Subject: AC servo motor for our feed axes

We build gantry machines and need an AC servo motor for their feed axes, 12,000 a year. Some axes pull a toothed belt, others turn a screw.

At the shaft we need 2.9 kW: 18.6 N m continuously at 1500 rpm, 45.1 N m at peak, and 3000 rpm at most. Our 400 V drive gives 11.9 A continuously and 28 A at peak, and works out overload from the current. The loads reach 0.02 kg m2, and our tuning wants that to be no more than five times the rotor's inertia. For even slow feeds, the unpowered shaft should cog by less than 0.25 N m peak to peak. Position feedback is 131,072 counts a turn. No holding brake is needed.

The belt pulls with up to 1470 N at the shaft's tip, with 490 N along the shaft. The bearings should last 18,000 hours at 1500 rpm under both.

The motor bolts to an iron face: 180 mm square flange, 114.3 mm pilot 3.2 high, four M12 screws on a 200 mm circle. Our pulleys fit a 35 mm shaft, 76 long with its tip 79 before the face, with a 10 x 8 x 60 key and an M12 end thread. There is room for 215 mm behind the face and 155 above the shaft's axis, not counting our plugs, otherwise within the flange's square. One fitter lifts it, so 20 kg at most.

It works in coolant mist at 0 to 40 °C, without a fan. We need IP67 with both plugs on, apart from the shaft opening. Our plugs fit MS3102 receptacles 22-22 (power, with earth on D) and 20-29 (5 V and RS-485).

You are motor builders. New dies and moulds are fine at this volume, but coils can't be wound by hand. Slots closer than your milling usually holds must be gauged one by one, so keep them few.

## Design

**1. What the shaft and the drive ask**

18.6 N m at 157 rad/s is 2.9 kW. The drive's currents set the torque constant: 18.6/11.9 = 1.56 N m/A at rated load and 45.1/28 = 1.61 at peak. The belt sets the bearings, and the sealed, fanless housing sets the losses.

A smaller, faster motor with a reducer would save iron, but it adds play and wear to a feed axis and must run well over 3000 rpm. An induction rotor makes heat in the middle of a sealed case. I take a direct drive with permanent magnets and, as asked, no brake.

**2. The largest stator inside the screws**

The M12 screws on their 200 circle must be reached from behind, so the body is a 175 barrel with four arms 110 wide. The arms hold the M8 housing screws on a 182 circle. A 163 rear register leaves 5.5 mm of wall to those threads, which makes the stator 162 outside. Its bore is 97 and its stack 70 long. Rated torque then asks 18.6/(2π × 0.0485² × 0.07) = 18 kPa of shear at the bore, reasonable without a fan: enclosed NdFeB motors usually have 7 to 21.

**3. Coils wound through a 4.2 mm mouth**

A winding spread over many slots has long, crossing end turns. Twelve teeth with one coil each and eight poles keep the end turns within 11 mm of the stack. Separate teeth would be easier to wind but must be joined into a true ring. I keep one stamped ring and wind it by needle through the slot mouths.

Each coil has 144 turns of 0.8 mm wire in steps of 6, 8 and 10 layers, which leave the needle a 3.5 mm lane. Four coils in parallel make a phase, so each carries 3 A, or 5.9 A/mm². Twelve coils of 1.36 Ω when hot lose 12 × 1.36 × 2.98² = 145 W.

I estimate 1.75 N m/A with warm magnets. Without load, the voltage at 3000 rpm is then 1.75 × 314/√3 = 317 V between lines. Magnets at 0 °C are about a tenth stronger, which makes it 350, still under the drive's 400. More turns would give more torque per ampere but use up that reserve.

**4. A rotor heavy enough and smooth enough**

The load asks for at least 0.004 kg m2. A rotor of 95 over its magnets gives 0.0011 (magnets) + 0.0028 (core) + 0.0008 (shaft and rings) = 0.0047. The gap over its 0.25 band is 0.75.

Twelve teeth and eight poles cog 24 times a turn, every 15 degrees. Two rows of magnets offset by 7.5 degrees cancel that first harmonic. At 3000 rpm each 34 g magnet pulls outward with 0.034 × 0.045 × 314² = 150 N, only 0.13 MPa on its bond, where warm epoxy still holds several. The aramid band backs the bond up.

**5. Holding the stator and losing its heat**

A die-cast body would need 3.2 mm a side of draft over its 122 mm length. A 6063 extrusion has none. It is shrunk on with 0.3 mm, so that heat crosses metal to metal. At 110 °C 0.13 is left, and 0.05 at the limits of tolerance. Even that gives about 1.7 MPa and 600 N m at a friction of 0.12, before the stack's own give. I count on 400 N m against 45.1, and leave out pins.

**6. Bearings for the belt**

The front bearing's middle is 101.5 mm from the shaft's tip and 109.5 from the rear one's. It carries 1470 × 211/109.5 = 2,830 N, or 2,860 with the rotor's weight. The force along the shaft, at most 490 N plus 175 of preload, is under a quarter of that and hardly shortens its life. A 6209 rated at 35.1 kN lasts (35.1/2.86)³ = 1,850 million turns, about 20,000 hours. A make rated at 33 kN gives 17,000 and misses, so the rating is on the parts list.

This bearing is located, so the shaft grows toward the rear and the pulley stays put. A steel retainer clamps its outer ring, and a collar and circlip hold the inner one. A 6206 carries under half as much and lasts longer; it floats at the rear under 175 N from a wave washer, with an O-ring against creep. Both have non-contact seals, since rubbing ones would heat the shaft.

The C45 shaft bends hardest where the 35 end meets its shoulder: 1470 N × 76 mm over 4,210 mm³ is 27 MPa, or about 57 at its 1.2 fillet, with 5 of shear from peak torque. The circlip groove's 18 MPa may reach 70 at its sharp corners. C45 endures about 200 in rotating bending.

**7. An encoder that doesn't feel the belt**

A disc on the motor's shaft saves two bearings. But 0.01 mm of sideways movement at its 20 mm track reads as 103 arc seconds, ten counts. The disc therefore has its own spindle in two preloaded 698 bearings, driven by an Oldham coupling. Leaf springs take up the coupling's play, and it has 1 mm of axial float. The disc's 1024 periods are divided by 128 to give 131,072 counts.

**8. Water out, earth through**

O-rings close both frame joints, the seal holder and its screws, and the power receptacle. Flat gaskets close the box, cover and signal receptacle. A gasket between box and frame would break the earth path, so gasket and O-ring are sunk and the screws clamp bare metal. The shaft seal is FKM, for a shaft that may pass 120 °C at top speed.

Three 2 mm² leads rise through a grommet into the box, with slack for soldering. The earth lead ends under a toothed washer. Five signal wires have a loop that lets the cover be lifted before the plug is pulled. In long runs at 3000 rpm the encoder's board may reach 97 °C. A JST PH plug, rated to 85, would miss that by 12, so plug and socket are Molex PicoBlade, rated to 105. The encoder's wires are insulated in ETFE, and all parts on its board are ordered for at least 105 °C. No temperature sensor is wired out, since the drive works out overload from the current.

**9. Making 12,000 a year**

- Brackets, seal holder, connector box, encoder housing and cover: die cast in A380, with 0.5 mm on most machined faces. Bearing seat and spigot are turned in one chucking.
- Frame: extruded and sawn. The shrink widens its ends, so registers and end faces are finished afterwards from the stator's bore.
- Laminations: stamped from 0.5 mm M400-50A and bonded.
- Insulators, wedges, coupling slider and dust ring: moulded in PBT-GF30 V0. Slot liners are formed from hot film.
- Shaft: turned, its seal track hardened (not on its drawing yet), its seats ground. Its P9 keyway is the slot that needs gauging.
- Retainer, balance rings and coupling springs: stamped. Encoder shaft and disc hub: turned in stainless 303. Labels and the two larger gaskets: die cut.
- Bought: bearings, seals, magnets, wire, receptacles, glass disc and screws.

**10. Assembly and service**

1. Stack, line, wind, wedge and varnish the stator; shrink the frame on at 170 °C and finish its ends.
2. Build and balance the rotor with its rear bearing.
3. Put the front bearing and retainer into the flange, press them onto the shaft, then fit circlip and seal holder.
4. Guide the rotor into the stator; add coupling and rear bracket.
5. Screw down the earth lead, set the box and solder the power receptacle.
6. Centre the disc on its running spindle, set the detector by its signals, then fit encoder and cover.

Four M5 screws free the seal holder for a new seal, while two M4 screws keep the retainer in place. The encoder comes off as a unit behind its cover.

**11. Check against the brief**

- 18.6 N m continuous: to be tested. I estimate the winding at 110 °C, within about 10 K.
- 45.1 N m at 28 A: to be tested. My estimate is 46, the thinnest margin here. If it falls short, the 70 mm stack must grow.
- 3000 rpm on 400 V: met without load, at 317 V warm and about 350 cold; under load to be tested.
- Rotor inertia: met, 0.0047 against 0.004 kg m2.
- Cogging: to be tested, estimated at 0.14 N m. It depends on clocking the half-stacks within 0.1 degree.
- 131,072 counts: met in resolution; accuracy to be tested. Centring within 0.003 mm leaves 31 arc seconds.
- Bearing life: met in fatigue, about 20,000 hours against 18,000, only with the 35.1 kN make. Grease life isn't shown: before release it must be worked out at running temperature, and the grease named on the parts list.
- Flange, shaft and plugs: met, with 180 square, 114.3 × 3.2 pilot and 200 circle; 35 × 76 shaft, 10 × 8 × 60 key and M12; MS3102 22-22 and 20-29.
- Room: met, 192 of 215 mm behind the face, 140 of 155 above the axis without plugs, 180 wide.
- Mass: met by estimate, 18 kg against 20: stator 6.7, rotor 5.4, frame and castings 4.3, the rest 1.5.
- IP67: to be tested with both plugs on.
- 0 to 40 °C without a fan: to be tested. In long runs at 3000 rpm the encoder's board may reach 97 °C, which leaves 8 to the 105 that its plug, parts and wires are ordered for.
- Machine-wound coils, few gauged slots: met, by needle and with one slot, the keyway.

design.py (build123d, millimetres) builds the pieces and their assembly, and ends with product, the parts list, where each made piece names the folder of its shop programs. Its other words: bodies: what moves as one, the first standing still; joins: how the copies of a body hold; joints: a tree, each at 0 in the pose drawn; cables: drawn only; order: each copy with the way it comes from, and how far; show: about six seconds of the product at work; stands: false if it is held, hung or bolted down; mounted: what a wall, door or bench holds; in_place: wound, tied or threaded where it sits; carries: the load of its use; yearly: how many are made in a year; spec: the ratings, loads, sizes and flows of such a product; drives: what moves each axis; tools: tool points with their payload; tolerances: datums, sizes and fits that matter, by piece. Part 1 of 3:

FILE: design.py
"""AC servo motor of the 180 flange size: 2.9 kW, 1500 rpm, 400 V, with a 17-bit optical encoder."""

import functools
import math

from build123d import *


# Pieces on the motor's axis have z along the shaft, from the mounting face to the rear, and y up.
# Profiles are lists of (r, z), or (r, z, radius) where the corner is rounded.

# ---- Shop allowances
STOCK = 0.5  # on die-cast faces that are machined
DRAFT, CORE_DRAFT = 1.5, 3
LEAD_IN = 0.5
PILOT_PLAY, REGISTER_PLAY, ENCODER_PLAY = 0.08, 0.01, 0.02
BEARING_GRIP, SMALL_BEARING_GRIP = 0.01, 0.004  # seats k5
PITCH = {3: 0.5, 4: 0.7, 5: 0.8, 8: 1.25, 12: 1.75}
TAP_DRILL = {3: 2.5, 4: 3.3, 5: 4.2, 8: 6.8, 12: 10.2}
CLEAR = {3: 3.4, 4: 4.5, 5: 5.5, 8: 9}
GASKET_T, GASKET_GAP, COVER_GASKET_T, COVER_GASKET_GAP = 1, 0.8, 1.5, 1.2  # free and squeezed
CORD, GLAND_W, GLAND_DEPTH, GLAND_FROM = 2, 2.65, 1.6, 2  # O-rings in the spigots

# ---- Flange: the 180 servo flange, with four holes for M12 on a 200 circle and a 114.3 pilot
FLANGE, FLANGE_T, FLANGE_R = 180, 18, 30
AXIS_H = FLANGE / 2
MOUNT_PCD, MOUNT_D, MOUNT_BOSS = 200, 13.5, 21
PILOT_D, PILOT_H = 114.3, 3.2
RELIEF_IN, RELIEF_OUT, RELIEF_DEPTH = 123, 155, 1
BOLT_PCD, BOLT_ANGLE, BOLT_L = 182, 30, 25
BOLT_SINK_D, BOLT_SINK, BOLT_BOSS = 17, 10.6, 23  # DIN 974-1: head and washer stay 0.6 under the mounting face
BOLT_THREAD = 20
FRONT_PLATE, FRONT_RIB, FRONT_POCKET = 5, 4, [(-45, 59), (62, 59), (68.5, 85.5), (-45, 85.5)]  # cored from behind
CORNER_CORES = ((8, 102.5, 37), (8, 85.5, 39), (5, 94, 38), (5, 108.5, 41))  # (d, radius, angle) beside the bosses
SPIGOT_L, SPIGOT_WALL = 7, 4

# ---- Seal holder
HOLDER_D, HOLDER_RECESS_D = 105, 107
HOLDER_FACE, HOLDER_SEAT = -2.5, 6.5
HOLDER_DISH_D, HOLDER_DISH = 75, 1.5
HOLDER_HUB_D, HOLDER_END, HOLDER_LIP_D = 72, 10, 54
HOLDER_PCD, HOLDER_SCREW_L, HOLDER_SINK_D, HOLDER_SINK = 94, 35, 9.5, 5
POCKET_IN, POCKET_OUT, POCKET_DEPTH, POCKET_RIB, POCKET_BOSS = 79, 97, 4.5, 9, 15
SEAL_D, SEAL_W, SEAL_Z, SEAL_GRIP = 62, 7, 1, 0.25  # DIN 3760 AS 45 x 62 x 7, its sprung lip toward the load
SEAL_TRACK_D = 44.85  # within 45 h11, and clear of the bearing that passes over it
FACE_RING_D, SCREW_CORD, SCREW_GLAND_D, SCREW_GLAND = 79, 1.5, 7.4, 2  # O-rings behind the holder and on its screws

# ---- Bearings as (bore, outside, width), and what holds them
FRONT_BEARING, FRONT_BEARING_Z = (45, 85, 19), 13  # 6209
REAR_BEARING, REAR_BEARING_Z = (30, 62, 16), 124  # 6206
RETAINER_Z = FRONT_BEARING_Z + FRONT_BEARING[2]
RETAINER_D, RETAINER_BORE, RETAINER_T, RETAINER_GAP = 108, 76, 5, 0.2
KEEPER_L, KEEPER_THREAD, KEEPER_CORE, KEEPER_HEAD, KEEPER_SINK_D = 12, 8.5, 18, 8.96, 9.4  # two countersunk M4 keep the retainer on while the seal holder is off
CLIP_ROOT, CLIP_T, CLIP_GROOVE, CLIP_D = 42.5, 1.75, 1.85, 51  # DIN 471 45
WAVE, WAVE_GAP = (61, 53, 0.8), 2  # 88 N/mm from 4 free: 175 N, or 6 N a mm of the rear bearing's bore
WAVE_Z = REAR_BEARING_Z + REAR_BEARING[2]
CREEP_RING_Z = REAR_BEARING_Z + 3.5  # an O-ring in the seat keeps the floating outer ring from creeping round

# ---- Frame
FRAME_END, ARM_W, BARREL_D = 140, 110, 175
GROOVE_AT, GROOVE_W, GROOVE_DEPTH = 31, 4, 7
FLUTE_PITCH, FLUTE_W, FLUTE_DEPTH = 1.5, 0.9, 0.5
LAND_FLUTES, LAND_FLUTE_AT = 10, 35
FLANK_FLUTES, FLANK_FLUTE_AT = 13, 70
EXTRUDED_BORE, FRONT_REGISTER, REAR_REGISTER = 158, 160, 163
LEAD_HOLE_D, LEAD_HOLE_Z = 12, 126
EARTH_AT, EARTH_TURN, EARTH_THREAD, LUG_L, LUG_T = (13, 89), 50, 5.8, 13, 0.8  # (x, z) in the well under the box
PLATE_W, PLATE_L, PLATE_Z, LABEL_T = 25, 37, 52.5, 0.2

# ---- Stator
STACK_Z, STACK_L, SHEET = 49, 70, 0.5
STACK_END, LAYERS = STACK_Z + STACK_L, round(STACK_L / SHEET)
STATOR_D, STATOR_BORE, TEETH = 162, 97, 12  # one ring, wound by a needle through its 4.2 slot mouths
STATOR_SHRINK = 0.3  # the frame goes on at 170 C; at 110 C in service 0.13 is left (0.05 at the limits), which holds 400 N m at least
TOOTH_W, TOOTH_ROOT, TOOTH_NECK, SHOE_W, SHOE_ANGLE, YOKE_LEAN, SLOT_R = 14, 69, 52, 21, 55, 2, 0.5
NOTCH_W, NOTCH_DEPTH, PEG_HOLE, PEG_AT = 4, 2.3, 3, 73.5  # the notches clock the stack in the winder and in the shrinking fixture
LINER_T, LINER_YOKE, LINER_SHOE = 0.25, 11.4, 4.1  # two line the whole slot
CAP_FOOT, CAP_T, CAP_WALL, CAP_D, CAP_PLAY = 2.5, 3, 2, 155, 0.1
LINER_R, LINER_L = SLOT_R + 0.1, STACK_L + 2 * CAP_FOOT - 0.2
CAP_INNER_H, CAP_OUTER_H, CAP_GATE_W, CAP_OUTER_W = 9, 12.5, 13, 31.5
WIRE, COIL_ROWS, COIL_LAYERS = 0.9, 6, (6, 8, 10)  # over the enamel; 144 turns in three steps, which leave the needle a lane of 3.5
NESTING = math.sin(math.radians(60))  # each layer lies in the grooves of the one below
WEDGE_L, WEDGE_FROM, WEDGE_T, WEDGE_FOOT, WEDGE_PLAY = 90, 49.2, 1.2, 4.4, 0.05  # shuts the slot's mouth, and parts its two phases from end to end
COIL_TOP = TOOTH_ROOT - LINER_T
JUMPER_R, JUMPER_Z, JUMPER_STEP, STAR_Z = 76, 123.3, 2.7, 43

# ---- Rotor
POLES, ROTOR_D, ROTOR_FLATS, ROTOR_BORE, ROTOR_SHRINK = 8, 95, 85, 48, 0.08
MAGNET_W, MAGNET_BOND, SKEW = 32, 0.05, 7.5  # against cogging: the two rows' offset cancels its first harmonic, the magnets' width its second
NIB_W, NIB_H = 2.6, 0.9  # the nibs centre each magnet on its flat
BAND_T, BALANCE_D, BALANCE_T = 0.25, 94, 2

# ---- Shaft: 35 end with a DIN 6885 key and an M12 centre hole
SHAFT_D, SHAFT_TIP, SHOULDER_Z, SHAFT_THREAD, SHAFT_CENTRE = 35, -79, -3, 25, 14
KEY_W, KEY_H, KEY_L, KEYWAY_DEPTH, KEY_Z, KEY_ANGLE = 10, 8, 60, 5, -47, 45
KEY_GRIP = 0.02  # keyway P9
COLLAR_D, REAR_SHOULDER_D, SHAFT_END = 54, 36, 144.5
CENTRE_D, CENTRE_DEPTH = 5, 9

# ---- Rear bracket
REAR_END, REAR_PAD, REAR_PAD_W, REAR_BOLT_BOSS, REAR_BOLT_SEAT, REAR_BOLT_L = 145, 2.5, 24, 16, 151, 30
LOCK_WASHER, EARTH_WASHER = (14.8, 8.1, 2), (8, 4.3, 0.5)
REAR_LAND_D, REAR_LAND = 142, 0.4
REAR_HUB_D, REAR_RIB, REAR_BOSS_D, REAR_BOSS_END, REAR_THREAD = 73, 3.5, 9, 134, 7.2

# ---- Connector box and power receptacle (MIL-DTL-5015 shell 22, insert 22-22)
POWER_Z = 115
BOX_W, BOX_H, BOX_FRONT, BOX_BACK, BOX_R = 49, 27, 35, 24.5, 4
BOX_SIDE_DRAFT, BOX_END_DRAFT, BROW_H, BROW_SLOPE = 6, 3, 17, 38
BOX_WALL, BOX_POST_D, BOX_CORE_D, BOX_SCREW_L, BOX_THREAD = 3, 10, 5.4, 35, 5.5
# Both seals are sunk, so that the screws clamp shell, box and frame metal on metal, which earths all three
SPOT_W, SPOT_FROM, SPOT_DEPTH = BOX_W + 0.6, POWER_Z - BOX_FRONT - 0.3, 0.2  # milled under the box and left bare
WELL_W, WELL_L, WELL_R = BOX_W - 2, BOX_FRONT + BOX_BACK - 2, 3.2  # holds the gasket
WELL_Z, WELL_FLOOR = POWER_Z + (BOX_BACK - BOX_FRONT) / 2, AXIS_H - SPOT_DEPTH - GASKET_GAP
SHELL_RING, SHELL_CORD, SHELL_GLAND_D, SHELL_GLAND = 34, 1.5, 37.5, 1.2  # O-ring under the receptacle's flange
CODE_W, CODE_DOWN, CODE_UP = 30, 14, 15.5
POWER = dict(flange=41.3, holes=31.8, thread=34.9, barrel=31.8, insert=28, pin=3.6, cup=5, key=0)
POWER_PINS = [(5, 5), (5, -5), (-5, -5), (-5, 5)]  # D, A, B, C, clockwise with the key between D and A
SHELL_T, SHELL_H, SHELL_DEEP, SHELL_BACK, SHELL_PITCH, CUP_L = 3.2, 20, 14, 6, 25.4 / 18, 5

# ---- Encoder cover and receptacle (shell 20, insert 20-29)
COVER_D, COVER_END, COVER_WALL, COVER_R = 100, 192, 2.5, 3
COVER_Z, COVER_FLANGE_T, COVER_LIP, COVER_PCD, COVER_EAR = REAR_END, 4, 3, 114, 12
REBATE, REBATE_TOP = 0.5, 1  # the gasket's room, past the wall and under the turret's top
TURRET_W, TURRET_WALL, SIGNAL_Z, SIGNAL_TOP = 44, 5, 170, 88
LEDGE_AT, LEDGE_T, SIGNAL_THREAD = 11.5, 7.5, 4.8  # ledges keep the receptacle's screw holes blind
TURRET_TOP = SIGNAL_TOP - SHELL_H - SHELL_T - GASKET_GAP
SIGNAL = dict(flange=38.1, holes=29.4, thread=31.8, barrel=28.6, insert=25, pin=1.6, cup=2.4, key=-90)
SIGNAL_RINGS = (("ABCDEFGHJKLM", 9.8), ("NPRS", 4.8))  # (pins, radius) round T, clockwise from the key as seen from the mating face
BARREL_PLAY = 0.9

# ---- Encoder
SLIDER_D, SLIDER_T, TONGUE_L, TONGUE_H, TONGUE_PLAY, SLOT_W, SLOT_DEPTH = 18, 2, 17, 4, 0.3, 4, 4
# A leaf spring holds each tongue against one flank of its slot with 15 N: no backlash up to 0.12 N m, five times what the disc asks at peak torque
SPRING_SPAN, SPRING_CROWN, SPRING_W, SPRING_T, SPRING_R, SPRING_ANGLE, SPRING_FREE = 14, 6, 3.8, 0.3, 1.5, 15, 5
COUPLING_FLOAT = 1  # the lengths round it add up to 0.5 at their limits
HEAD_Z, HEAD_END = SHAFT_END + SLIDER_T + COUPLING_FLOAT, 153
# Two 698 back to back: the hub clamps their inner rings on a spacer, and a wave washer parts their outer rings
ENCODER_BEARING, ENCODER_BEARING_Z, SPACER, BOND_PLAY = (8, 19, 6), 154, (11, 8.05, 2), 0.02
SPACER_Z = ENCODER_BEARING_Z + ENCODER_BEARING[2]
ENCODER_BEARINGS = (ENCODER_BEARING_Z, SPACER_Z + SPACER[2])
HUB_Z = ENCODER_BEARINGS[1] + ENCODER_BEARING[2]
SMALL_CLIP_D, SMALL_CLIP_BORE, SMALL_CLIP_T, SMALL_CLIP_GROOVE = 20, 16, 1, 1.1  # DIN 472 19
SMALL_WAVE = (18.6, 16, 0.2)
HOUSING_D, HOUSING_T, HOUSING_PCD, HOUSING_PILOT, HOUSING_PILOT_L = 88, 4, 79, 52, 2.5
HOUSING_HUB_D, HOUSING_END, HOUSING_ROOM_D, HOUSING_DISH = 28, 169, 21, 1.2
POST_PCD, POST_D, POST_ANGLE, POST_THREAD = 63, 7, 0, 6
DISC_D, DISC_BORE, DISC_T, DISC_Z, TRACK_R = 46, 14, 1, 173.5, 20
DISC_PLAY = 0.4  # room to centre the disc by its track
HUB_NECK_D, HUB_D, HUB_FLOOR, HUB_END, SPINDLE_END, SPINDLE_THREAD = 10.6, 26, 174, 177, 173.7, 6.5
RING_Z, RING_D, RING_WALL, RING_GAP, RING_SCREW_AT = REAR_END + HOUSING_T, 54, 1.6, 0.3, 19.5
LAMP_D, LAMP_L, LAMP_Z, LAMP_WIRE_AT = 4.7, 5.5, 166, 1.27
LAMP_RIM_D, LAMP_RIM_T = 5.4, 0.4
BOARD_D, BOARD_HOLE, BOARD_T, BOARD_Z = 70, 10, 1.6, 178.3
BOARD_SCREW_HOLE = 3.8  # room to set the detector over the tracks
DETECTOR_W, DETECTOR_L, DETECTOR_T, DETECTOR_AT = 17, 13, 1.6, 17.5
DETECTOR_R, SENSOR, SENSOR_T = 3.5, 5, 1.4
LAMP_PAD_AT, WIRE_SLOT_W, WIRE_SLOT_H = 30, 4.4, 5
SOCKET_AT, SOCKET_WAYS, SOCKET_PITCH = 28.6, 5, 1.25  # Molex PicoBlade, side entry: rated to 105 C, where the board may reach 97
SOCKET_W, SOCKET_L, SOCKET_H = 8, 5.5, 3.4


def tan(degrees):
    return math.tan(math.radians(degrees))


def polar(r, degrees):
    return r * math.cos(math.radians(degrees)), r * math.sin(math.radians(degrees))


def ring_of(pcd, count, first):
    return [polar(pcd / 2, first + 360 * k / count) for k in range(count)]


def square_of(side):
    return [(sx * side / 2, sy * side / 2) for sx, sy in ((1, 1), (-1, 1), (-1, -1), (1, -1))]


MOUNT_HOLES = ring_of(MOUNT_PCD, 4, 45)
BOLT_HOLES = ring_of(BOLT_PCD, 4, BOLT_ANGLE)
HOLDER_HOLES, KEEPER_HOLES = ring_of(HOLDER_PCD, 4, 45), ring_of(HOLDER_PCD, 2, 0)
COVER_HOLES = ring_of(COVER_PCD, 4, 45)
HOUSING_HOLES = ring_of(HOUSING_PCD, 4, 45)
POSTS = ring_of(POST_PCD, 3, POST_ANGLE)
RING_HOLES = ring_of(2 * RING_SCREW_AT, 2, POST_ANGLE)
POWER_HOLES, SIGNAL_HOLES = square_of(POWER["holes"]), square_of(SIGNAL["holes"])
SIGNAL_PINS = {"T": (0, 0), **{pin: polar(r, SIGNAL["key"] - 360 * (k + 0.5) / len(pins)) for pins, r in SIGNAL_RINGS for k, pin in enumerate(pins)}}


def outline(points, plane=Plane.XZ):
    """A closed sketch through points, rounded where a point has a radius."""
    with BuildSketch(plane) as sketch:
        Polygon(*[p[:2] for p in points], align=None)
        for p in points:
            if len(p) > 2:
                fillet(sketch.vertices().sort_by_distance((*p[:2], 0))[0], p[2])
    return sketch.sketch


def inside(profile):
    """All that lies between a bored profile and the axis."""
    return outline([(0, profile[0][1]), *profile, (0, profile[-1][1])])


def outside(profile, r=FLANGE):
    """All that lies round a turned profile."""
    return outline([(r, profile[0][1]), *profile, (r, profile[-1][1])])


def drill_depth(size, thread):
    return thread + 2 * PITCH[size]


def tapped(size, thread):
    """A blind tapped hole, down from z = 0, with its drill's point."""
    r, deep = TAP_DRILL[size] / 2, drill_depth(size, thread)
    with BuildPart() as hole:
        revolve(outline([(0, 0), (size / 2, 0), (size / 2, -thread), (r, -thread), (r, -deep), (0, -deep - r / tan(59))]), Axis.Z)
    return hole.part


def discs(places, d, z):
    with BuildSketch(Plane.XY.offset(z)) as sketch:
        with Locations(*places):
            Circle(d / 2)
    return sketch.sketch


def spigot(register, z, way):
    """A bracket's spigot from its tip to the face z; way is +1 if it points to the rear."""
    r, tip = (register - REGISTER_PLAY) / 2, z + way * SPIGOT_L
    return [(r - 2 * LEAD_IN, tip + way * LEAD_IN), (r, tip - way * LEAD_IN), (r, z)]


def gland(register, z, way):
    """The O-ring groove in that spigot: its root radius and the z of its middle."""
    return register / 2 - GLAND_DEPTH, z + way * (GLAND_FROM + GLAND_W / 2)


def groove(r, z, width, to):
    return outline([(r, z - width / 2), (to, z - width / 2), (to, z + width / 2), (r, z + width / 2)])


# ---------------------------------------------------------------- front bracket

FRONT_HUB_END = RETAINER_Z - RETAINER_GAP
FRONT_SEAT = [(FRONT_BEARING[1] / 2 + 2 * LEAD_IN, FRONT_HUB_END + LEAD_IN), (FRONT_BEARING[1] / 2, FRONT_HUB_END - LEAD_IN),
              (FRONT_BEARING[1] / 2, FRONT_BEARING_Z), (HOLDER_HUB_D / 2 + 2, FRONT_BEARING_Z), (HOLDER_HUB_D / 2, FRONT_BEARING_Z - 2),
              (HOLDER_HUB_D / 2, HOLDER_SEAT - 1)]
FRONT_PILOT = [(PILOT_D / 2 - 2 * LEAD_IN, -PILOT_H - LEAD_IN), (PILOT_D / 2, -PILOT_H + LEAD_IN), (PILOT_D / 2, 0)]
FRONT_RECESS = [(HOLDER_RECESS_D / 2, -PILOT_H - 1), (HOLDER_RECESS_D / 2, HOLDER_SEAT),
                (HOLDER_HUB_D / 2 + LEAD_IN, HOLDER_SEAT), (HOLDER_HUB_D / 2 - LEAD_IN, HOLDER_SEAT + 2 * LEAD_IN)]


@functools.cache
def front_bracket_casting():
    back, tip, hub_end = FLANGE_T + STOCK, FLANGE_T + SPIGOT_L, FRONT_HUB_END + STOCK
    ring_in, ring_out = FRONT_REGISTER / 2 - SPIGOT_WALL, FRONT_REGISTER / 2 + STOCK
    seat, pilot, recess, bore = FRONT_BEARING[1] / 2, PILOT_D / 2 + STOCK, HOLDER_RECESS_D / 2 - STOCK, HOLDER_HUB_D / 2 - STOCK
    hub = seat + FRONT_PLATE + 1
    with BuildPart() as casting:
        with BuildSketch(Plane.XY.offset(-STOCK)):
            RectangleRounded(FLANGE, FLANGE, FLANGE_R)
        extrude(amount=back + STOCK, taper=DRAFT)
        # pilot, spigot and bearing hub
        revolve(inside([(pilot, -PILOT_H - STOCK), (pilot + 0.2, 0), (ring_out + 0.3, back - 1), (ring_out, tip)]), Axis.Z)
        revolve(inside([(hub + 2, tip - 1), (hub + 2, hub_end)]), Axis.Z)
        revolve(outline([(hub - 0.8, hub_end), (hub, FRONT_BEARING_Z - 1.5, 2), (pilot - 1, FRONT_BEARING_Z - 1.5, 2), (pilot + 1, FRONT_PLATE, 2),
                         (ring_in - 0.6, FRONT_PLATE, 2), (ring_in, tip), (ring_in, hub_end)]), Axis.Z, mode=Mode.SUBTRACT)
        # ribs, and the bosses for the screws of holder and retainer
        with BuildSketch(Plane.XY.offset(FRONT_PLATE - 1)):
            with PolarLocations((hub + ring_in) / 2, 8):
                Rectangle(ring_in - hub + 4, FRONT_RIB + 1)
        extrude(amount=FLANGE_T - FRONT_PLATE, taper=CORE_DRAFT)
        extrude(discs(HOLDER_HOLES, CLEAR[5] + 7, HOLDER_END), amount=hub_end - HOLDER_END, taper=CORE_DRAFT)
        extrude(discs(KEEPER_HOLES, CLEAR[4] + 6, HOLDER_END), amount=hub_end - HOLDER_END, taper=DRAFT)
        extrude(discs(KEEPER_HOLES, TAP_DRILL[4] - 0.3, hub_end), amount=-KEEPER_THREAD, taper=DRAFT, mode=Mode.SUBTRACT)
        extrude(discs(HOLDER_HOLES, CLEAR[5] - STOCK, hub_end), amount=FLANGE_T - hub_end, taper=CORE_DRAFT, mode=Mode.SUBTRACT)
        # pockets between spigot and rim
        with BuildPart(mode=Mode.PRIVATE) as pocket:
            with BuildSketch(Plane.XY.offset(back)) as mouth:
                Polygon(*FRONT_POCKET, align=None)
                for place, d in ((BOLT_HOLES[1], BOLT_BOSS), (MOUNT_HOLES[0], MOUNT_BOSS)):
                    with Locations(place):
                        Circle(d / 2, mode=Mode.SUBTRACT)
                Circle(ring_out + 1, mode=Mode.SUBTRACT)
                fillet(mouth.vertices(), 1.6)
            extrude(amount=FRONT_PLATE - back)
            draft(pocket.faces().filter_by(Plane.XY, reverse=True), Plane.XY.offset(back), -CORE_DRAFT)
            fillet(pocket.edges().group_by(Axis.Z)[0], 0.8)
        with PolarLocations(0, 4):
            add(pocket.part, mode=Mode.SUBTRACT)
        for d, r, angle in CORNER_CORES:
            extrude(discs(ring_of(2 * r, 4, angle), d, back), amount=FRONT_RIB - 1 - back, taper=CORE_DRAFT, mode=Mode.SUBTRACT)
        # cored bores, relief ring and holes
        revolve(inside([(recess, -PILOT_H - STOCK), (recess - 0.5, HOLDER_SEAT - STOCK, 0.8), (bore, HOLDER_SEAT - STOCK), (bore - 0.3, HOLDER_END),
                        (bore, FRONT_BEARING_Z + STOCK), (seat - STOCK - 0.7, FRONT_BEARING_Z + STOCK, 0.8), (seat - STOCK + 0.1, hub_end)]), Axis.Z, mode=Mode.SUBTRACT)
        revolve(outline([(RELIEF_IN / 2 - 0.2, -STOCK), (RELIEF_OUT / 2 + 0.2, -STOCK), (RELIEF_OUT / 2 - 0.2, RELIEF_DEPTH), (RELIEF_IN / 2 + 0.2, RELIEF_DEPTH)]),
                Axis.Z, mode=Mode.SUBTRACT)
        extrude(discs(MOUNT_HOLES, MOUNT_D - STOCK, back), amount=-back - STOCK, taper=DRAFT, mode=Mode.SUBTRACT)
        extrude(discs(HOLDER_HOLES, CLEAR[5] - STOCK, HOLDER_SEAT - STOCK), amount=HOLDER_END - HOLDER_SEAT, taper=CORE_DRAFT, mode=Mode.SUBTRACT)
        extrude(discs(KEEPER_HOLES, CLEAR[5] - STOCK, HOLDER_SEAT - STOCK), amount=KEEPER_CORE - HOLDER_SEAT, taper=CORE_DRAFT, mode=Mode.SUBTRACT)
        extrude(discs(BOLT_HOLES, BOLT_SINK_D - STOCK, -STOCK), amount=BOLT_SINK, taper=CORE_DRAFT, mode=Mode.SUBTRACT)
        extrude(discs(BOLT_HOLES, CLEAR[8] - STOCK, back), amount=BOLT_SINK - back - STOCK, taper=CORE_DRAFT, mode=Mode.SUBTRACT)
        extrude(discs(ring_of(BOLT_PCD - 6, 4, BOLT_ANGLE), CLEAR[8] + 4, back), amount=-FRONT_RIB, taper=10, mode=Mode.SUBTRACT)
    return casting.part


def make_front_bracket():
    with BuildPart() as bracket:
        add(front_bracket_casting())
        split(bisect_by=Plane.XY.offset(-PILOT_H), keep=Keep.TOP)
        split(bisect_by=Plane.XY.offset(FRONT_HUB_END), keep=Keep.BOTTOM)
        for turned in (outside(spigot(FRONT_REGISTER, FLANGE_T, 1)), outside(FRONT_PILOT), inside(FRONT_SEAT), inside(FRONT_RECESS),
                       groove(*gland(FRONT_REGISTER, FLANGE_T, 1), GLAND_W, FLANGE)):
            revolve(turned, Axis.Z, mode=Mode.SUBTRACT)
        with Locations(*MOUNT_HOLES):
            Hole(MOUNT_D / 2)
        with Locations(*HOLDER_HOLES):
            Hole(CLEAR[5] / 2)
        with Locations(*BOLT_HOLES):
            Hole(CLEAR[8] / 2)
        with Locations(*[(x, y, FRONT_HUB_END) for x, y in KEEPER_HOLES]):
            add(tapped(4, KEEPER_THREAD), mode=Mode.SUBTRACT)
        extrude(discs(BOLT_HOLES, BOLT_SINK_D, 0), amount=BOLT_SINK, mode=Mode.SUBTRACT)
        extrude(discs(HOLDER_HOLES, SCREW_GLAND_D, HOLDER_SEAT), amount=SCREW_GLAND, mode=Mode.SUBTRACT)
        revolve(groove((FACE_RING_D - GLAND_W) / 2, HOLDER_SEAT, 2 * GLAND_DEPTH, (FACE_RING_D + GLAND_W) / 2), Axis.Z, mode=Mode.SUBTRACT)
    return bracket.part


# ---------------------------------------------------------------- seal holder and retainer

HOLDER_HUB_R = (HOLDER_HUB_D - PILOT_PLAY) / 2
HOLDER_BACK = [(HOLDER_HUB_R - 2 * LEAD_IN, HOLDER_END + LEAD_IN), (HOLDER_HUB_R, HOLDER_END - LEAD_IN), (HOLDER_HUB_R, HOLDER_SEAT)]
HOLDER_BORE = [(SEAL_D / 2 + 2 * LEAD_IN, HOLDER_FACE + HOLDER_DISH - LEAD_IN), (SEAL_D / 2, HOLDER_FACE + HOLDER_DISH + LEAD_IN),
               (SEAL_D / 2, SEAL_Z + SEAL_W), (HOLDER_LIP_D / 2 - 1, SEAL_Z + SEAL_W)]
HOLDER_LIP = [(HOLDER_LIP_D / 2, HOLDER_END + 1), (HOLDER_LIP_D / 2, SEAL_Z + SEAL_W - 1)]


@functools.cache
def seal_holder_casting():
    rim, dish, bore = HOLDER_D / 2, HOLDER_FACE + HOLDER_DISH, SEAL_D / 2 - STOCK
    seat, end, floor, lip = HOLDER_SEAT + STOCK, HOLDER_END + STOCK, SEAL_Z + SEAL_W - STOCK, HOLDER_LIP_D / 2 - STOCK
    with BuildPart() as casting:
        revolve(outline([(lip, floor), (bore - 0.4, floor, 0.8), (bore, dish), (HOLDER_DISH_D / 2 - 0.5, dish, 0.8), (HOLDER_DISH_D / 2, HOLDER_FACE, 0.5),
                         (rim - 0.3, HOLDER_FACE, 0.8), (rim, seat), (HOLDER_HUB_R + STOCK + 0.2, seat, 0.8), (HOLDER_HUB_R + STOCK, end), (lip - 0.3, end)]), Axis.Z)
        with BuildSketch(Plane.XY.offset(HOLDER_FACE)) as pockets:
            Circle(POCKET_OUT / 2)
            Circle(POCKET_IN / 2, mode=Mode.SUBTRACT)
            with PolarLocations(0, 2, angular_range=180):
                Rectangle(HOLDER_D, POCKET_RIB, mode=Mode.SUBTRACT)
            with Locations(*HOLDER_HOLES):
                Circle(POCKET_BOSS / 2, mode=Mode.SUBTRACT)
            fillet(pockets.vertices(), 1.6)
        extrude(amount=POCKET_DEPTH, taper=2 * CORE_DRAFT, mode=Mode.SUBTRACT)
        fillet(casting.edges().filter_by_position(Axis.Z, HOLDER_FACE + POCKET_DEPTH - 0.01, HOLDER_FACE + POCKET_DEPTH + 0.01)
               .filter_by(lambda e: e.bounding_box().size.Z < 0.01), 1)
        extrude(discs(HOLDER_HOLES, HOLDER_SINK_D - STOCK, HOLDER_FACE), amount=HOLDER_SINK - STOCK, taper=2 * CORE_DRAFT, mode=Mode.SUBTRACT)
    return casting.part


def make_seal_holder():
    with BuildPart() as holder:
        add(seal_holder_casting())
        split(bisect_by=Plane.XY.offset(HOLDER_END), keep=Keep.BOTTOM)
        revolve(outside(HOLDER_BACK), Axis.Z, mode=Mode.SUBTRACT)
        revolve(inside(HOLDER_BORE), Axis.Z, mode=Mode.SUBTRACT)
        revolve(inside(HOLDER_LIP), Axis.Z, mode=Mode.SUBTRACT)
        with Locations(*HOLDER_HOLES):
            Hole(CLEAR[5] / 2)
        extrude(discs(HOLDER_HOLES, HOLDER_SINK_D, HOLDER_FACE), amount=HOLDER_SINK, mode=Mode.SUBTRACT)
    return holder.part


def make_bearing_retainer():
    with BuildPart() as retainer:
        with BuildSketch():
            Circle(RETAINER_D / 2)
            Circle(RETAINER_BORE / 2, mode=Mode.SUBTRACT)
        extrude(amount=RETAINER_T)
        with Locations(*HOLDER_HOLES):
            Hole(5 / 2)  # M5
        with Locations(*[(x, y, RETAINER_T) for x, y in KEEPER_HOLES]):
            CounterSinkHole(CLEAR[4] / 2, KEEPER_SINK_D / 2, counter_sink_angle=90)
    return retainer.part


# ---------------------------------------------------------------- frame

STATOR_SEAT_R = (STATOR_D - STATOR_SHRINK) / 2
REGISTER_Z = FRAME_END - SPIGOT_L - LEAD_IN
FRAME_BORE = [(REAR_REGISTER / 2 + 1, FRAME_END + 1), (REAR_REGISTER / 2, FRAME_END - 1), (REAR_REGISTER / 2, REGISTER_Z), (STATOR_SEAT_R, REGISTER_Z - 1),
              (STATOR_SEAT_R, STACK_Z), (FRONT_REGISTER / 2, STACK_Z), (FRONT_REGISTER / 2, FLANGE_T + LEAD_IN)]
FRAME_MOUTH = [(FRONT_REGISTER / 2 + 1, FLANGE_T - 1), (FRONT_REGISTER / 2 - LEAD_IN, FLANGE_T + 2)]


def cross_section(grooved):
    """The frame's outside: four arms round a barrel."""
    with BuildSketch() as section:
        with PolarLocations(0, 2, angular_range=180):
            RectangleRounded(FLANGE, ARM_W, 1)
        Circle(BARREL_D / 2)
        if grooved:
            flutes = [Location((side * (LAND_FLUTE_AT + k * FLUTE_PITCH), FLANGE / 2)) for side in (1, -1) for k in range(LAND_FLUTES)]
            flutes += [Location((side * ARM_W / 2, FLANK_FLUTE_AT + k * FLUTE_PITCH), -90 * side) for side in (1, -1) for k in range(FLANK_FLUTES)]
            with PolarLocations(0, 4):
                with Locations((GROOVE_AT, FLANGE / 2), (-GROOVE_AT, FLANGE / 2)):
                    RectangleRounded(GROOVE_W, 2 * GROOVE_DEPTH, 1, mode=Mode.SUBTRACT)
                with Locations(*flutes):
                    Polygon((0, -FLUTE_DEPTH), (FLUTE_W, FLUTE_DEPTH), (-FLUTE_W, FLUTE_DEPTH), align=None, mode=Mode.SUBTRACT)
    return section.sketch


def on_land(x, z):
    """A place in the well on the frame's top, z pointing out of it."""
    return Location((x, WELL_FLOOR, z), (-90, 0, 0))


def make_frame():
    with BuildPart() as frame:
        extrude(cross_section(True).moved(Pos(0, 0, FLANGE_T)), amount=FRAME_END - FLANGE_T)
        revolve(inside(FRAME_BORE), Axis.Z, mode=Mode.SUBTRACT)
        revolve(inside(FRAME_MOUTH), Axis.Z, mode=Mode.SUBTRACT)
        with Locations(*[Location((x, y, z), (turn, 0, 0)) for x, y in BOLT_HOLES for z, turn in ((FLANGE_T, 180), (FRAME_END, 0))]):
            add(tapped(8, BOLT_THREAD), mode=Mode.SUBTRACT)
        with BuildSketch(Plane(on_land(0, FRAME_END)).offset(GASKET_GAP)):
            RectangleRounded(SPOT_W, 2 * (FRAME_END - SPOT_FROM), BOX_R)
        extrude(amount=SPOT_DEPTH, mode=Mode.SUBTRACT)
        with BuildSketch(Plane(on_land(0, WELL_Z))):
            RectangleRounded(WELL_W, WELL_L, WELL_R)
        extrude(amount=GASKET_GAP, mode=Mode.SUBTRACT)
        with Locations(*[on_land(x, POWER_Z + z) for x, z in POWER_HOLES]):
            add(tapped(3, BOX_THREAD), mode=Mode.SUBTRACT)
        with Locations(on_land(*EARTH_AT)):
            add(tapped(4, EARTH_THREAD), mode=Mode.SUBTRACT)
        with Locations(on_land(0, LEAD_HOLE_Z)):
            Hole(LEAD_HOLE_D / 2, LEAD_HOLE_D)
    return frame.part


def make_rating_plate():
    with BuildPart() as plate:
        with BuildSketch():
            RectangleRounded(PLATE_W, PLATE_L, 1.5)
        extrude(amount=LABEL_T)
    return plate.part


# ---------------------------------------------------------------- stator

SHOE_BACK = TOOTH_NECK - (SHOE_W - TOOTH_W) / 2 / tan(SHOE_ANGLE)
YOKE_R = (TOOTH_ROOT - TOOTH_W / 2 * tan(YOKE_LEAN)) / (math.cos(math.pi / TEETH) - math.sin(math.pi / TEETH) * tan(YOKE_LEAN))
SLOT_SIDE = [(STATOR_BORE / 2 - 3, SHOE_W / 2), (SHOE_BACK, SHOE_W / 2), (TOOTH_NECK, TOOTH_W / 2, SLOT_R), (TOOTH_ROOT, TOOTH_W / 2, SLOT_R)]


def tooth_sketch(d):
    """One tooth along x with its share of the yoke, out to the diameter d."""
    half = 180 / TEETH
    side = [*SLOT_SIDE, polar(YOKE_R, half), polar(STATOR_D, half)]
    with BuildSketch() as tooth:
        add(outline([(x, -y, *r) for x, y, *r in side] + side[::-1], Plane.XY))
        Circle(d / 2, mode=Mode.INTERSECT)
        Circle(STATOR_BORE / 2, mode=Mode.SUBTRACT)
    return tooth.sketch


def make_stator_lamination():
    with BuildPart() as lamination:
        with BuildSketch():
            with PolarLocations(0, TEETH):
                add(tooth_sketch(STATOR_D))
            with PolarLocations(STATOR_D / 2, TEETH):
                RectangleRounded(2 * NOTCH_DEPTH, NOTCH_W, 0.3, mode=Mode.SUBTRACT)
            with PolarLocations(PEG_AT, TEETH):
                Circle(PEG_HOLE / 2, mode=Mode.SUBTRACT)
        extrude(amount=SHEET)
    return lamination.part


def liner_line(shoe, yoke):
    """Along one flank of a tooth, and so far up the shoe and the yoke."""
    (sx, sy), (yx, yy) = polar(shoe, 180 - SHOE_ANGLE), polar(yoke, 90 - YOKE_LEAN)
    return [(TOOTH_NECK + sx, TOOTH_W / 2 + sy), (TOOTH_NECK, TOOTH_W / 2), (TOOTH_ROOT, TOOTH_W / 2), (TOOTH_ROOT + yx, TOOTH_W / 2 + yy)]


def make_slot_liner():
    with BuildPart() as liner:
        with BuildSketch():
            with BuildLine():
                FilletPolyline(*liner_line(LINER_SHOE, LINER_YOKE), radius=LINER_R)
                offset(amount=LINER_T, side=Side.LEFT)
            make_face()
        extrude(amount=LINER_L / 2, both=True)
    return liner.part


WEDGE_TO = YOKE_R - LINER_T - 2 * WEDGE_PLAY


def make_slot_wedge():
    """Its head is dovetailed between two shoes, and its foot laps over the joint of the two liners; it lies flat, with x along the slot and the motor's axis at y = 0."""
    head = [(-r, (r * math.sin(math.pi / TEETH) - SHOE_W / 2 - WEDGE_PLAY) / math.cos(math.pi / TEETH)) for r in (WEDGE_FROM, WEDGE_FROM + WEDGE_T)]
    toe = WEDGE_TO - WEDGE_FOOT / 2 * tan(180 / TEETH - YOKE_LEAN)
    side = [*head, (head[1][0], WEDGE_T / 2, 0.3), (WEDGE_T - toe, WEDGE_T / 2, 0.3), (WEDGE_T * 0.75 - toe, WEDGE_FOOT / 2), (-toe, WEDGE_FOOT / 2)]
    with BuildPart() as wedge:
        extrude(outline([*side, (-WEDGE_TO, 0), *[(y, -z, *r) for y, z, *r in side[::-1]]], Plane.YZ), amount=WEDGE_L / 2, both=True)
    return wedge.part


def make_tooth_insulator():
    """Caps one end of a tooth; the foot lies on z = 0 between the liners."""
    inner = COIL_TOP - len(COIL_LAYERS) * COIL_ROWS * WIRE
    reach = TOOTH_ROOT * tan(180 / TEETH) - 1.5
    with BuildPart() as cap:
        with BuildSketch():
            add(tooth_sketch(CAP_D))
            offset(amount=-CAP_PLAY)
            with Locations(((inner - CAP_WALL + CAP_D) / 2, 0)):
                Rectangle(CAP_D - inner + CAP_WALL, 2 * reach, mode=Mode.INTERSECT)
        extrude(amount=CAP_T)
        # the inner and the two outer coil supports
        with BuildSketch(Plane.XY.offset(CAP_FOOT)):
            with Locations((inner - CAP_WALL / 2, 0)):
                RectangleRounded(CAP_WALL, SHOE_W + 3, 0.5)
        extrude(amount=CAP_INNER_H - CAP_FOOT, taper=1)
        with BuildSketch(Plane.XY.offset(CAP_FOOT)):
            with Locations(*[(COIL_TOP + CAP_WALL / 2, side * (CAP_GATE_W + CAP_OUTER_W) / 4) for side in (1, -1)]):
                RectangleRounded(CAP_WALL, (CAP_OUTER_W - CAP_GATE_W) / 2, 0.5)
        extrude(amount=CAP_OUTER_H - CAP_FOOT, taper=1)
        extrude(discs([(PEG_AT, 0)], PEG_HOLE - 0.2, 0), amount=-CAP_T, taper=CORE_DRAFT)
    return cap.part


def make_coil():
    """The bundle of wire round one tooth, centred on the stack."""
    w, length, step = TOOTH_W + 2 * LINER_T, STACK_L + 2 * CAP_T, COIL_ROWS * WIRE
    with BuildPart() as coil:
        for k, layers in enumerate(reversed(COIL_LAYERS)):
            build = WIRE + (layers - 1) * NESTING * WIRE
            with BuildSketch(Plane.YZ.offset(COIL_TOP - k * step)):
                RectangleRounded(w + 2 * build, length + 2 * build, build)
            extrude(amount=-step)
            chamfer(coil.faces().sort_by(Axis.X)[0].outer_wire().edges(), WIRE / 2)
        with BuildSketch(Plane.YZ):
            Rectangle(w, length)
        extrude(amount=TOOTH_ROOT, mode=Mode.SUBTRACT)
        chamfer(coil.faces().sort_by(Axis.X)[-1].inner_wires()[0].edges(), 0.3)
    return coil.part


# ---------------------------------------------------------------- rotor

SEAL_R, JOURNAL_R, CLIP_Z = SEAL_TRACK_D / 2, (FRONT_BEARING[0] + BEARING_GRIP) / 2, FRONT_BEARING_Z - CLIP_GROOVE / 2
CORE_R = (ROTOR_BORE + ROTOR_SHRINK) / 2
TAIL_R = (REAR_BEARING[0] + BEARING_GRIP) / 2
CORE_FROM, CORE_TO = STACK_Z - BALANCE_T, STACK_END + BALANCE_T + 1
SHAFT_FRONT = [(SHAFT_D / 2 - 1, SHAFT_TIP), (SHAFT_D / 2, SHAFT_TIP + 1), (SHAFT_D / 2, SHOULDER_Z, 1.2), (SEAL_R - 1, SHOULDER_Z),
               (SEAL_R, SHOULDER_Z + 2), (SEAL_R, CLIP_Z - LEAD_IN), (JOURNAL_R, CLIP_Z + LEAD_IN), (JOURNAL_R, RETAINER_Z, 0.5),
               (COLLAR_D / 2 - LEAD_IN, RETAINER_Z), (COLLAR_D / 2, RETAINER_Z + LEAD_IN)]
SHAFT_REAR = [(TAIL_R - 1, SHAFT_END), (TAIL_R, SHAFT_END - 2), (TAIL_R, REAR_BEARING_Z, 0.5), (REAR_SHOULDER_D / 2, REAR_BEARING_Z),
              (REAR_SHOULDER_D / 2, CORE_TO, 0.5), (CORE_R - LEAD_IN, CORE_TO), (CORE_R, CORE_TO - 1), (CORE_R, CORE_FROM), (COLLAR_D / 2, CORE_FROM)]


def make_shaft():
    with BuildPart() as shaft:
        revolve(inside(SHAFT_FRONT + SHAFT_REAR[::-1]), Axis.Z)
        revolve(groove(CLIP_ROOT / 2, CLIP_Z, CLIP_GROOVE, COLLAR_D), Axis.Z, mode=Mode.SUBTRACT)
        with Locations(Location((0, 0, SHAFT_TIP), (180, 0, 0))):
            add(tapped(12, SHAFT_THREAD), mode=Mode.SUBTRACT)
        # centres for grinding, the rear one sunk under the coupling's slot
        revolve(outline([(0, SHAFT_TIP), (SHAFT_CENTRE / 2, SHAFT_TIP), (0, SHAFT_TIP + SHAFT_CENTRE / 2 / tan(30))]), Axis.Z, mode=Mode.SUBTRACT)
        revolve(outline([(0, SHAFT_END), (0, SHAFT_END - CENTRE_DEPTH), (CENTRE_D / 2, SHAFT_END - CENTRE_DEPTH + CENTRE_D / 2 / tan(30)), (CENTRE_D / 2, SHAFT_END)]),
                Axis.Z, mode=Mode.SUBTRACT)
        with BuildSketch(Plane.YZ.offset(SHAFT_D / 2 - KEYWAY_DEPTH)):
            with Locations((0, KEY_Z)):
                SlotOverall(KEY_L, KEY_W - KEY_GRIP, rotation=90)
        extrude(amount=KEY_H, mode=Mode.SUBTRACT)
        with Locations((0, 0, SHAFT_END)):
            Box(SLOT_W, COLLAR_D, 2 * SLOT_DEPTH, mode=Mode.SUBTRACT)
    return shaft.part


def make_key():
    with BuildPart() as key:
        with BuildSketch(Plane.YZ):
            SlotOverall(KEY_L, KEY_W, rotation=90)
        extrude(amount=KEY_H)
        chamfer(key.faces().filter_by(Axis.X).edges(), 0.4)
    return key.part


def make_rotor_lamination():
    corner = ROTOR_FLATS / 2 / math.cos(math.pi / POLES)
    with BuildPart() as lamination:
        with BuildSketch():
            RegularPolygon(corner, POLES, rotation=180 / POLES)
            with PolarLocations(corner, POLES, 180 / POLES):  # nibs between the magnets
                RectangleRounded(2 * NIB_H, NIB_W, 0.3)
            Circle(ROTOR_BORE / 2, mode=Mode.SUBTRACT)
        extrude(amount=SHEET)
    return lamination.part


def make_magnet():
    with BuildPart() as magnet:
        with BuildSketch():
            Circle(ROTOR_D / 2)
            with Locations((ROTOR_FLATS / 2 + MAGNET_BOND, 0)):
                Rectangle(ROTOR_D, MAGNET_W, align=(Align.MIN, Align.CENTER), mode=Mode.INTERSECT)
        extrude(amount=STACK_L / 2)
    return magnet.part


def tube(d, bore, length):
    with BuildPart() as ring:
        with BuildSketch():
            Circle(d / 2)
            Circle(bore / 2, mode=Mode.SUBTRACT)
        extrude(amount=length)
    return ring.part


def make_rotor_band():
    return tube(ROTOR_D + 2 * BAND_T, ROTOR_D, STACK_L)


def make_balance_ring():
    return tube(BALANCE_D, ROTOR_BORE, BALANCE_T)


# ---------------------------------------------------------------- rear bracket

REAR_HUB_END = REAR_BEARING_Z - LEAD_IN
REAR_SEAT = [(REAR_BEARING[1] / 2 + 2 * LEAD_IN, REAR_HUB_END - LEAD_IN), (REAR_BEARING[1] / 2, REAR_HUB_END + LEAD_IN), (REAR_BEARING[1] / 2, WAVE_Z + WAVE_GAP),
             (HOUSING_PILOT / 2, WAVE_Z + WAVE_GAP), (HOUSING_PILOT / 2, REAR_END + 1)]
CREEP_RING_R = REAR_BEARING[1] / 2 + GLAND_DEPTH


@functools.cache
def rear_bracket_casting():
    face, back, tip, hub_end = FRAME_END - STOCK, REAR_END + STOCK, FRAME_END - SPIGOT_L, REAR_HUB_END - STOCK
    rim_end = REAR_END - REAR_LAND
    ring_in, ring_out, hub = REAR_REGISTER / 2 - SPIGOT_WALL, REAR_REGISTER / 2 + STOCK, REAR_HUB_D / 2
    seat, bore, floor, plate = REAR_BEARING[1] / 2 - STOCK, HOUSING_PILOT / 2 - STOCK, WAVE_Z + WAVE_GAP - STOCK, FRAME_END + 1
    with BuildPart() as casting:
        extrude(cross_section(False).moved(Pos(0, 0, face)), amount=rim_end - face, taper=DRAFT)
        extrude(discs([(0, 0)], REAR_LAND_D, rim_end), amount=back - rim_end, taper=30)
        # a pad and a cored boss for each bolt
        with BuildSketch(Plane.XY.offset(rim_end)):
            with PolarLocations(0, 4):
                with Locations((FLANGE / 2 - 0.2, ARM_W / 2 - 0.2)):
                    RectangleRounded(REAR_PAD_W - 4, REAR_PAD_W, 1.2, align=(Align.MAX, Align.MAX))
        extrude(amount=REAR_END + REAR_PAD - rim_end, taper=CORE_DRAFT)
        extrude(discs(BOLT_HOLES, REAR_BOLT_BOSS, REAR_END + REAR_PAD), amount=REAR_BOLT_SEAT + STOCK - REAR_END - REAR_PAD, taper=CORE_DRAFT)
        extrude(discs(BOLT_HOLES, CLEAR[8] - STOCK, REAR_BOLT_SEAT + STOCK), amount=face - REAR_BOLT_SEAT - STOCK, taper=CORE_DRAFT, mode=Mode.SUBTRACT)
        revolve(inside([(ring_out, tip), (ring_out + 0.3, face)]), Axis.Z)
        revolve(inside([(hub - 0.4, hub_end), (hub, tip)]), Axis.Z)
        revolve(outline([(hub, tip), (hub + 0.4, plate, 2), (ring_in - 0.5, plate, 2), (ring_in, tip)]), Axis.Z, mode=Mode.SUBTRACT)
        # ribs through the bosses for the encoder and its cover
        with BuildSketch(Plane.XY.offset(plate)):
            with PolarLocations((hub + ring_in) / 2, 8):
                Rectangle(ring_in - hub + 4, REAR_RIB)
        extrude(amount=REAR_BOSS_END + 1.5 - plate, taper=CORE_DRAFT)
        extrude(discs(HOUSING_HOLES + COVER_HOLES, REAR_BOSS_D, plate), amount=REAR_BOSS_END - plate, taper=CORE_DRAFT)
        revolve(inside([(seat + 0.1, hub_end), (seat - 0.7, floor, 0.8), (bore, floor), (bore - 0.3, back)]), Axis.Z, mode=Mode.SUBTRACT)
    return casting.part


def make_rear_bracket():
    with BuildPart() as bracket:
        add(rear_bracket_casting())
        split(bisect_by=Plane.XY.offset(REAR_HUB_END), keep=Keep.TOP)
        split(bisect_by=Plane.XY.offset(REAR_BOLT_SEAT), keep=Keep.BOTTOM)
        extrude(discs([(0, 0)], REAR_LAND_D + 2, REAR_END), amount=2 * STOCK, mode=Mode.SUBTRACT)
        for turned in (outside(spigot(REAR_REGISTER, FRAME_END, -1)), inside(REAR_SEAT), groove(*gland(REAR_REGISTER, FRAME_END, -1), GLAND_W, FLANGE),
                       groove(0, CREEP_RING_Z, GLAND_W, CREEP_RING_R)):
            revolve(turned, Axis.Z, mode=Mode.SUBTRACT)
        with Locations(*BOLT_HOLES):
            Hole(CLEAR[8] / 2, FLANGE)
        with Locations(*[(x, y, REAR_END) for x, y in HOUSING_HOLES + COVER_HOLES]):
            add(tapped(4, REAR_THREAD), mode=Mode.SUBTRACT)
    return bracket.part


# ---------------------------------------------------------------- connector box: z up, y to the rear, from the receptacle's axis

BROW = (-BOX_FRONT + BROW_H * tan(BOX_END_DRAFT), BROW_H)


def box_body(wall, low, high):
    """The box's outside, or with a wall the room in it, between two heights."""
    front, back, half = BOX_FRONT - wall, BOX_BACK - wall, BOX_W / 2 - wall
    brow_h = BROW_H - wall * tan((90 - BOX_END_DRAFT - BROW_SLOPE) / 2)
    brow_y = -front + brow_h * tan(BOX_END_DRAFT)
    with BuildPart() as body:
        extrude(outline([(-front + low * tan(BOX_END_DRAFT), low), (back - low * tan(BOX_END_DRAFT), low), (back - high * tan(BOX_END_DRAFT), high),
                         (brow_y + (high - brow_h) / tan(BROW_SLOPE), high), (brow_y, brow_h, BOX_R + 1 - wall)], Plane.YZ), amount=BOX_W, both=True)
        extrude(outline([(side * (half - z * tan(BOX_SIDE_DRAFT)), z) for side, z in ((-1, low), (1, low), (1, high), (-1, high))]),
                amount=FLANGE, both=True, mode=Mode.INTERSECT)
        fillet(body.edges().filter_by(lambda e: e.bounding_box().size.Z > 0.1), BOX_R - wall)
    return body.part

@functools.cache
def connector_box_casting():
    with BuildPart() as casting:
        add(box_body(0, -STOCK, BOX_H + STOCK))
        add(box_body(BOX_WALL, -STOCK, BOX_H - BOX_WALL), mode=Mode.SUBTRACT)
        # cored posts for the screws, tied into the side walls and the rear corners
        with BuildPart():
            with BuildSketch(Plane.XY.offset(-STOCK)):
                for x, y in POWER_HOLES:
                    reach = BOX_POST_D * (y > 0)
                    with Locations((x + math.copysign(BOX_POST_D / 2, x), y + reach / 2)):
                        RectangleRounded(2 * BOX_POST_D - 1, BOX_POST_D - 1 + reach, BOX_POST_D / 2 - 1)
            extrude(amount=BOX_H, taper=-DRAFT)
            add(box_body(BOX_WALL / 2, -STOCK, BOX_H - 1), mode=Mode.INTERSECT)
        extrude(discs(POWER_HOLES, BOX_CORE_D, -STOCK), amount=BOX_H - BOX_WALL, taper=2, mode=Mode.SUBTRACT)
        extrude(discs([(0, 0)], POWER["barrel"] + BARREL_PLAY, BOX_H + STOCK), amount=-BOX_WALL - STOCK, taper=-2 * CORE_DRAFT, mode=Mode.SUBTRACT)
    return casting.part


def make_connector_box():
    with BuildPart() as box:
        add(connector_box_casting())
        split(bisect_by=Plane.XY, keep=Keep.TOP)
        split(bisect_by=Plane.XY.offset(BOX_H), keep=Keep.BOTTOM)
        with Locations(*POWER_HOLES):
            Hole(CLEAR[3] / 2)
        extrude(discs([(0, 0)], SHELL_GLAND_D, BOX_H), amount=-SHELL_GLAND, mode=Mode.SUBTRACT)
    return box.part


def make_box_gasket():
    with BuildPart() as gasket:
        with BuildSketch():
            with Locations((0, (BOX_BACK - BOX_FRONT) / 2)):
                RectangleRounded(WELL_W - 0.3, WELL_L - 0.3, WELL_R)
                RectangleRounded(WELL_W - 6, WELL_L - 6, 2, mode=Mode.SUBTRACT)
            with Locations(*[(x + math.copysign(0.5, x), y + 0.5 * (y > 0)) for x, y in POWER_HOLES]):
                RectangleRounded(BOX_POST_D + 2, BOX_POST_D + 2, 2)
            with Locations(*POWER_HOLES):
                Circle(CLEAR[3] / 2, mode=Mode.SUBTRACT)
        extrude(amount=GASKET_T)
    return gasket.part


def make_code_label():
    """Lies over the box's brow."""
    brow = Vector(*BROW)
    with BuildPart() as label:
        with BuildSketch(Plane.YZ):
            with BuildLine():
                FilletPolyline(brow - Vector(*polar(CODE_DOWN, 90 - BOX_END_DRAFT)), brow, brow + Vector(*polar(CODE_UP, BROW_SLOPE)), radius=BOX_R + 1)
                offset(amount=LABEL_T, side=Side.LEFT)
            make_face()
        extrude(amount=CODE_W / 2, both=True)
    return label.part


def receptacle(shell):
    """The shell of an MS3102 box receptacle; z = 0 is the underside of its flange."""
    r, top = shell["thread"] / 2, SHELL_T + SHELL_H
    crests = [top - 2 - k * SHELL_PITCH for k in range(11)]
    thread = [p for z in crests for p in ((r, z), (r - 0.7, z - SHELL_PITCH / 2 + 0.1), (r, z - SHELL_PITCH + 0.2))]
    with BuildPart() as part:
        with BuildSketch():
            RectangleRounded(shell["flange"], shell["flange"], 4)
            with Locations(*square_of(shell["holes"])):
                Circle(3.2 / 2, mode=Mode.SUBTRACT)
        extrude(amount=SHELL_T)
        revolve(inside([(r - 0.6, top), (r, top - 0.6), *thread, (r - 0.7, thread[-1][1] - 0.6), (r - 0.7, SHELL_T - 1),
                        (shell["barrel"] / 2, SHELL_T - 1), (shell["barrel"] / 2, -SHELL_BACK)]), Axis.Z)
        with BuildSketch(Plane.XY.offset(top)):
            Circle(r - 1.7)
            with PolarLocations(r - 1.7, 1, shell["key"]):  # polarising key
                Rectangle(3, 2.4, mode=Mode.SUBTRACT)
        extrude(amount=-SHELL_DEEP, mode=Mode.SUBTRACT)
        Hole(shell["insert"] / 2)
    return part.part


def insert(shell, pins):
    with BuildPart() as part:
        extrude(discs([(0, 0)], shell["insert"] + 0.04, -SHELL_BACK), amount=SHELL_BACK + SHELL_T + SHELL_H - SHELL_DEEP)
        with Locations(*pins):
            Hole(shell["pin"] / 2 - 0.02)
    return part.part


def contact(shell):
    """A pin with its solder cup."""
    r, cup, tip, end = shell["pin"] / 2, shell["cup"] / 2, SHELL_T + SHELL_H - 1.5, -SHELL_BACK - CUP_L
    with BuildPart() as part:
        revolve(outline([(0, tip), (r, tip, 0.9 * r), (r, -SHELL_BACK), (cup, -SHELL_BACK), (cup, end), (0, end)]), Axis.Z)
    return part.part


def shell_gasket(shell):
    with BuildPart() as gasket:
        with BuildSketch():
            RectangleRounded(shell["flange"], shell["flange"], 4)
            Circle(shell["barrel"] / 2 + 0.2, mode=Mode.SUBTRACT)
            with Locations(*square_of(shell["holes"])):
                Circle(3.2 / 2, mode=Mode.SUBTRACT)
        extrude(amount=GASKET_T)
    return gasket.part


def make_lead_grommet():
    r, wall = LEAD_HOLE_D / 2, WELL_FLOOR - STATOR_D / 2 + 0.3
    with BuildPart() as grommet:
        revolve(outline([(r - 1, 1.5, 0.5), (r + 2, 1.5, 0.5), (r + 2, 0), (r + 0.1, 0), (r + 0.1, -wall),
                         (r + 0.7, -wall), (r - 0.2, -wall - 1.2), (r - 1, -wall - 1.2, 0.5)]), Axis.Z)
    return grommet.part


def make_earth_lug():
    with BuildPart() as lug:
        with BuildSketch():
            Circle(4)
            Rectangle(LUG_L, 4.5, align=(Align.MIN, Align.CENTER))
            Circle(4.3 / 2, mode=Mode.SUBTRACT)
        extrude(amount=LUG_T)
        with Locations((LUG_L - 2.5, 0, 2.2)):
            Cylinder(2.1, 5, rotation=(0, 90, 0))
    return lug.part


# ---------------------------------------------------------------- encoder

HOUSING_PILOT_R, HOUSING_SEAT_R = (HOUSING_PILOT - ENCODER_PLAY) / 2, (ENCODER_BEARING[1] + BOND_PLAY) / 2
HOUSING_TIP, HOUSING_STEP = REAR_END - HOUSING_PILOT_L, ENCODER_BEARING_Z - 2
HOUSING_FRONT = [(HOUSING_PILOT_R - 2 * LEAD_IN, HOUSING_TIP - LEAD_IN), (HOUSING_PILOT_R, HOUSING_TIP + LEAD_IN), (HOUSING_PILOT_R, REAR_END)]
HOUSING_SEAT = [(HOUSING_SEAT_R + 0.4, HOUSING_STEP - 0.1), (HOUSING_SEAT_R, HOUSING_STEP + 0.7), (HOUSING_SEAT_R, HOUSING_END + 1)]
HOUSING_MOUTH = [(HOUSING_SEAT_R + 2 * LEAD_IN, HOUSING_END + LEAD_IN), (HOUSING_SEAT_R - LEAD_IN, HOUSING_END - 2 * LEAD_IN)]
SMALL_CLIP_Z = SPACER_Z + SMALL_CLIP_GROOVE / 2
SPINDLE_R, HUB_SEAT_R = (ENCODER_BEARING[0] + SMALL_BEARING_GRIP) / 2, (ENCODER_BEARING[0] - BOND_PLAY) / 2
SPINDLE = [(HUB_SEAT_R - 0.3, SPINDLE_END), (HUB_SEAT_R, SPINDLE_END - 0.3), (HUB_SEAT_R, HUB_Z), (SPINDLE_R, HUB_Z - LEAD_IN),
           (SPINDLE_R, ENCODER_BEARING_Z), (HUB_NECK_D / 2, ENCODER_BEARING_Z),
           (HUB_NECK_D / 2, HEAD_END), (SLIDER_D / 2 - 0.3, HEAD_END), (SLIDER_D / 2, HEAD_END - 0.3), (SLIDER_D / 2, HEAD_Z)]
HUB_SPIGOT_R = (DISC_BORE - DISC_PLAY) / 2
HUB_REAR = [(HUB_SPIGOT_R - 0.3, HUB_END), (HUB_SPIGOT_R, HUB_END - 0.3), (HUB_SPIGOT_R, DISC_Z), (HUB_D / 2, DISC_Z), (HUB_D / 2, DISC_Z - 2)]
HUB_FRONT = [(HUB_NECK_D / 2 - 0.2, HUB_Z), (HUB_NECK_D / 2, HUB_Z + 0.2), (HUB_NECK_D / 2, DISC_Z - 2), (HUB_D / 2, DISC_Z - 2)]
HUB_BORE = [(ENCODER_BEARING[0] / 2 + 0.3, HUB_Z), (ENCODER_BEARING[0] / 2, HUB_Z + 0.3), (ENCODER_BEARING[0] / 2, HUB_FLOOR),
            (CLEAR[3] / 2, HUB_FLOOR), (CLEAR[3] / 2, HUB_END)]
TONGUES = (Location(), Rot(0, 0, 90) * Rot(180, 0, 0))  # toward the encoder, and toward the motor
SPRING_RISE = (SPRING_SPAN - SPRING_CROWN) / 2 * tan(SPRING_ANGLE)
SPRING_SEAT = SLOT_W / 2 - SPRING_RISE - SPRING_T * math.cos(math.radians(SPRING_ANGLE))
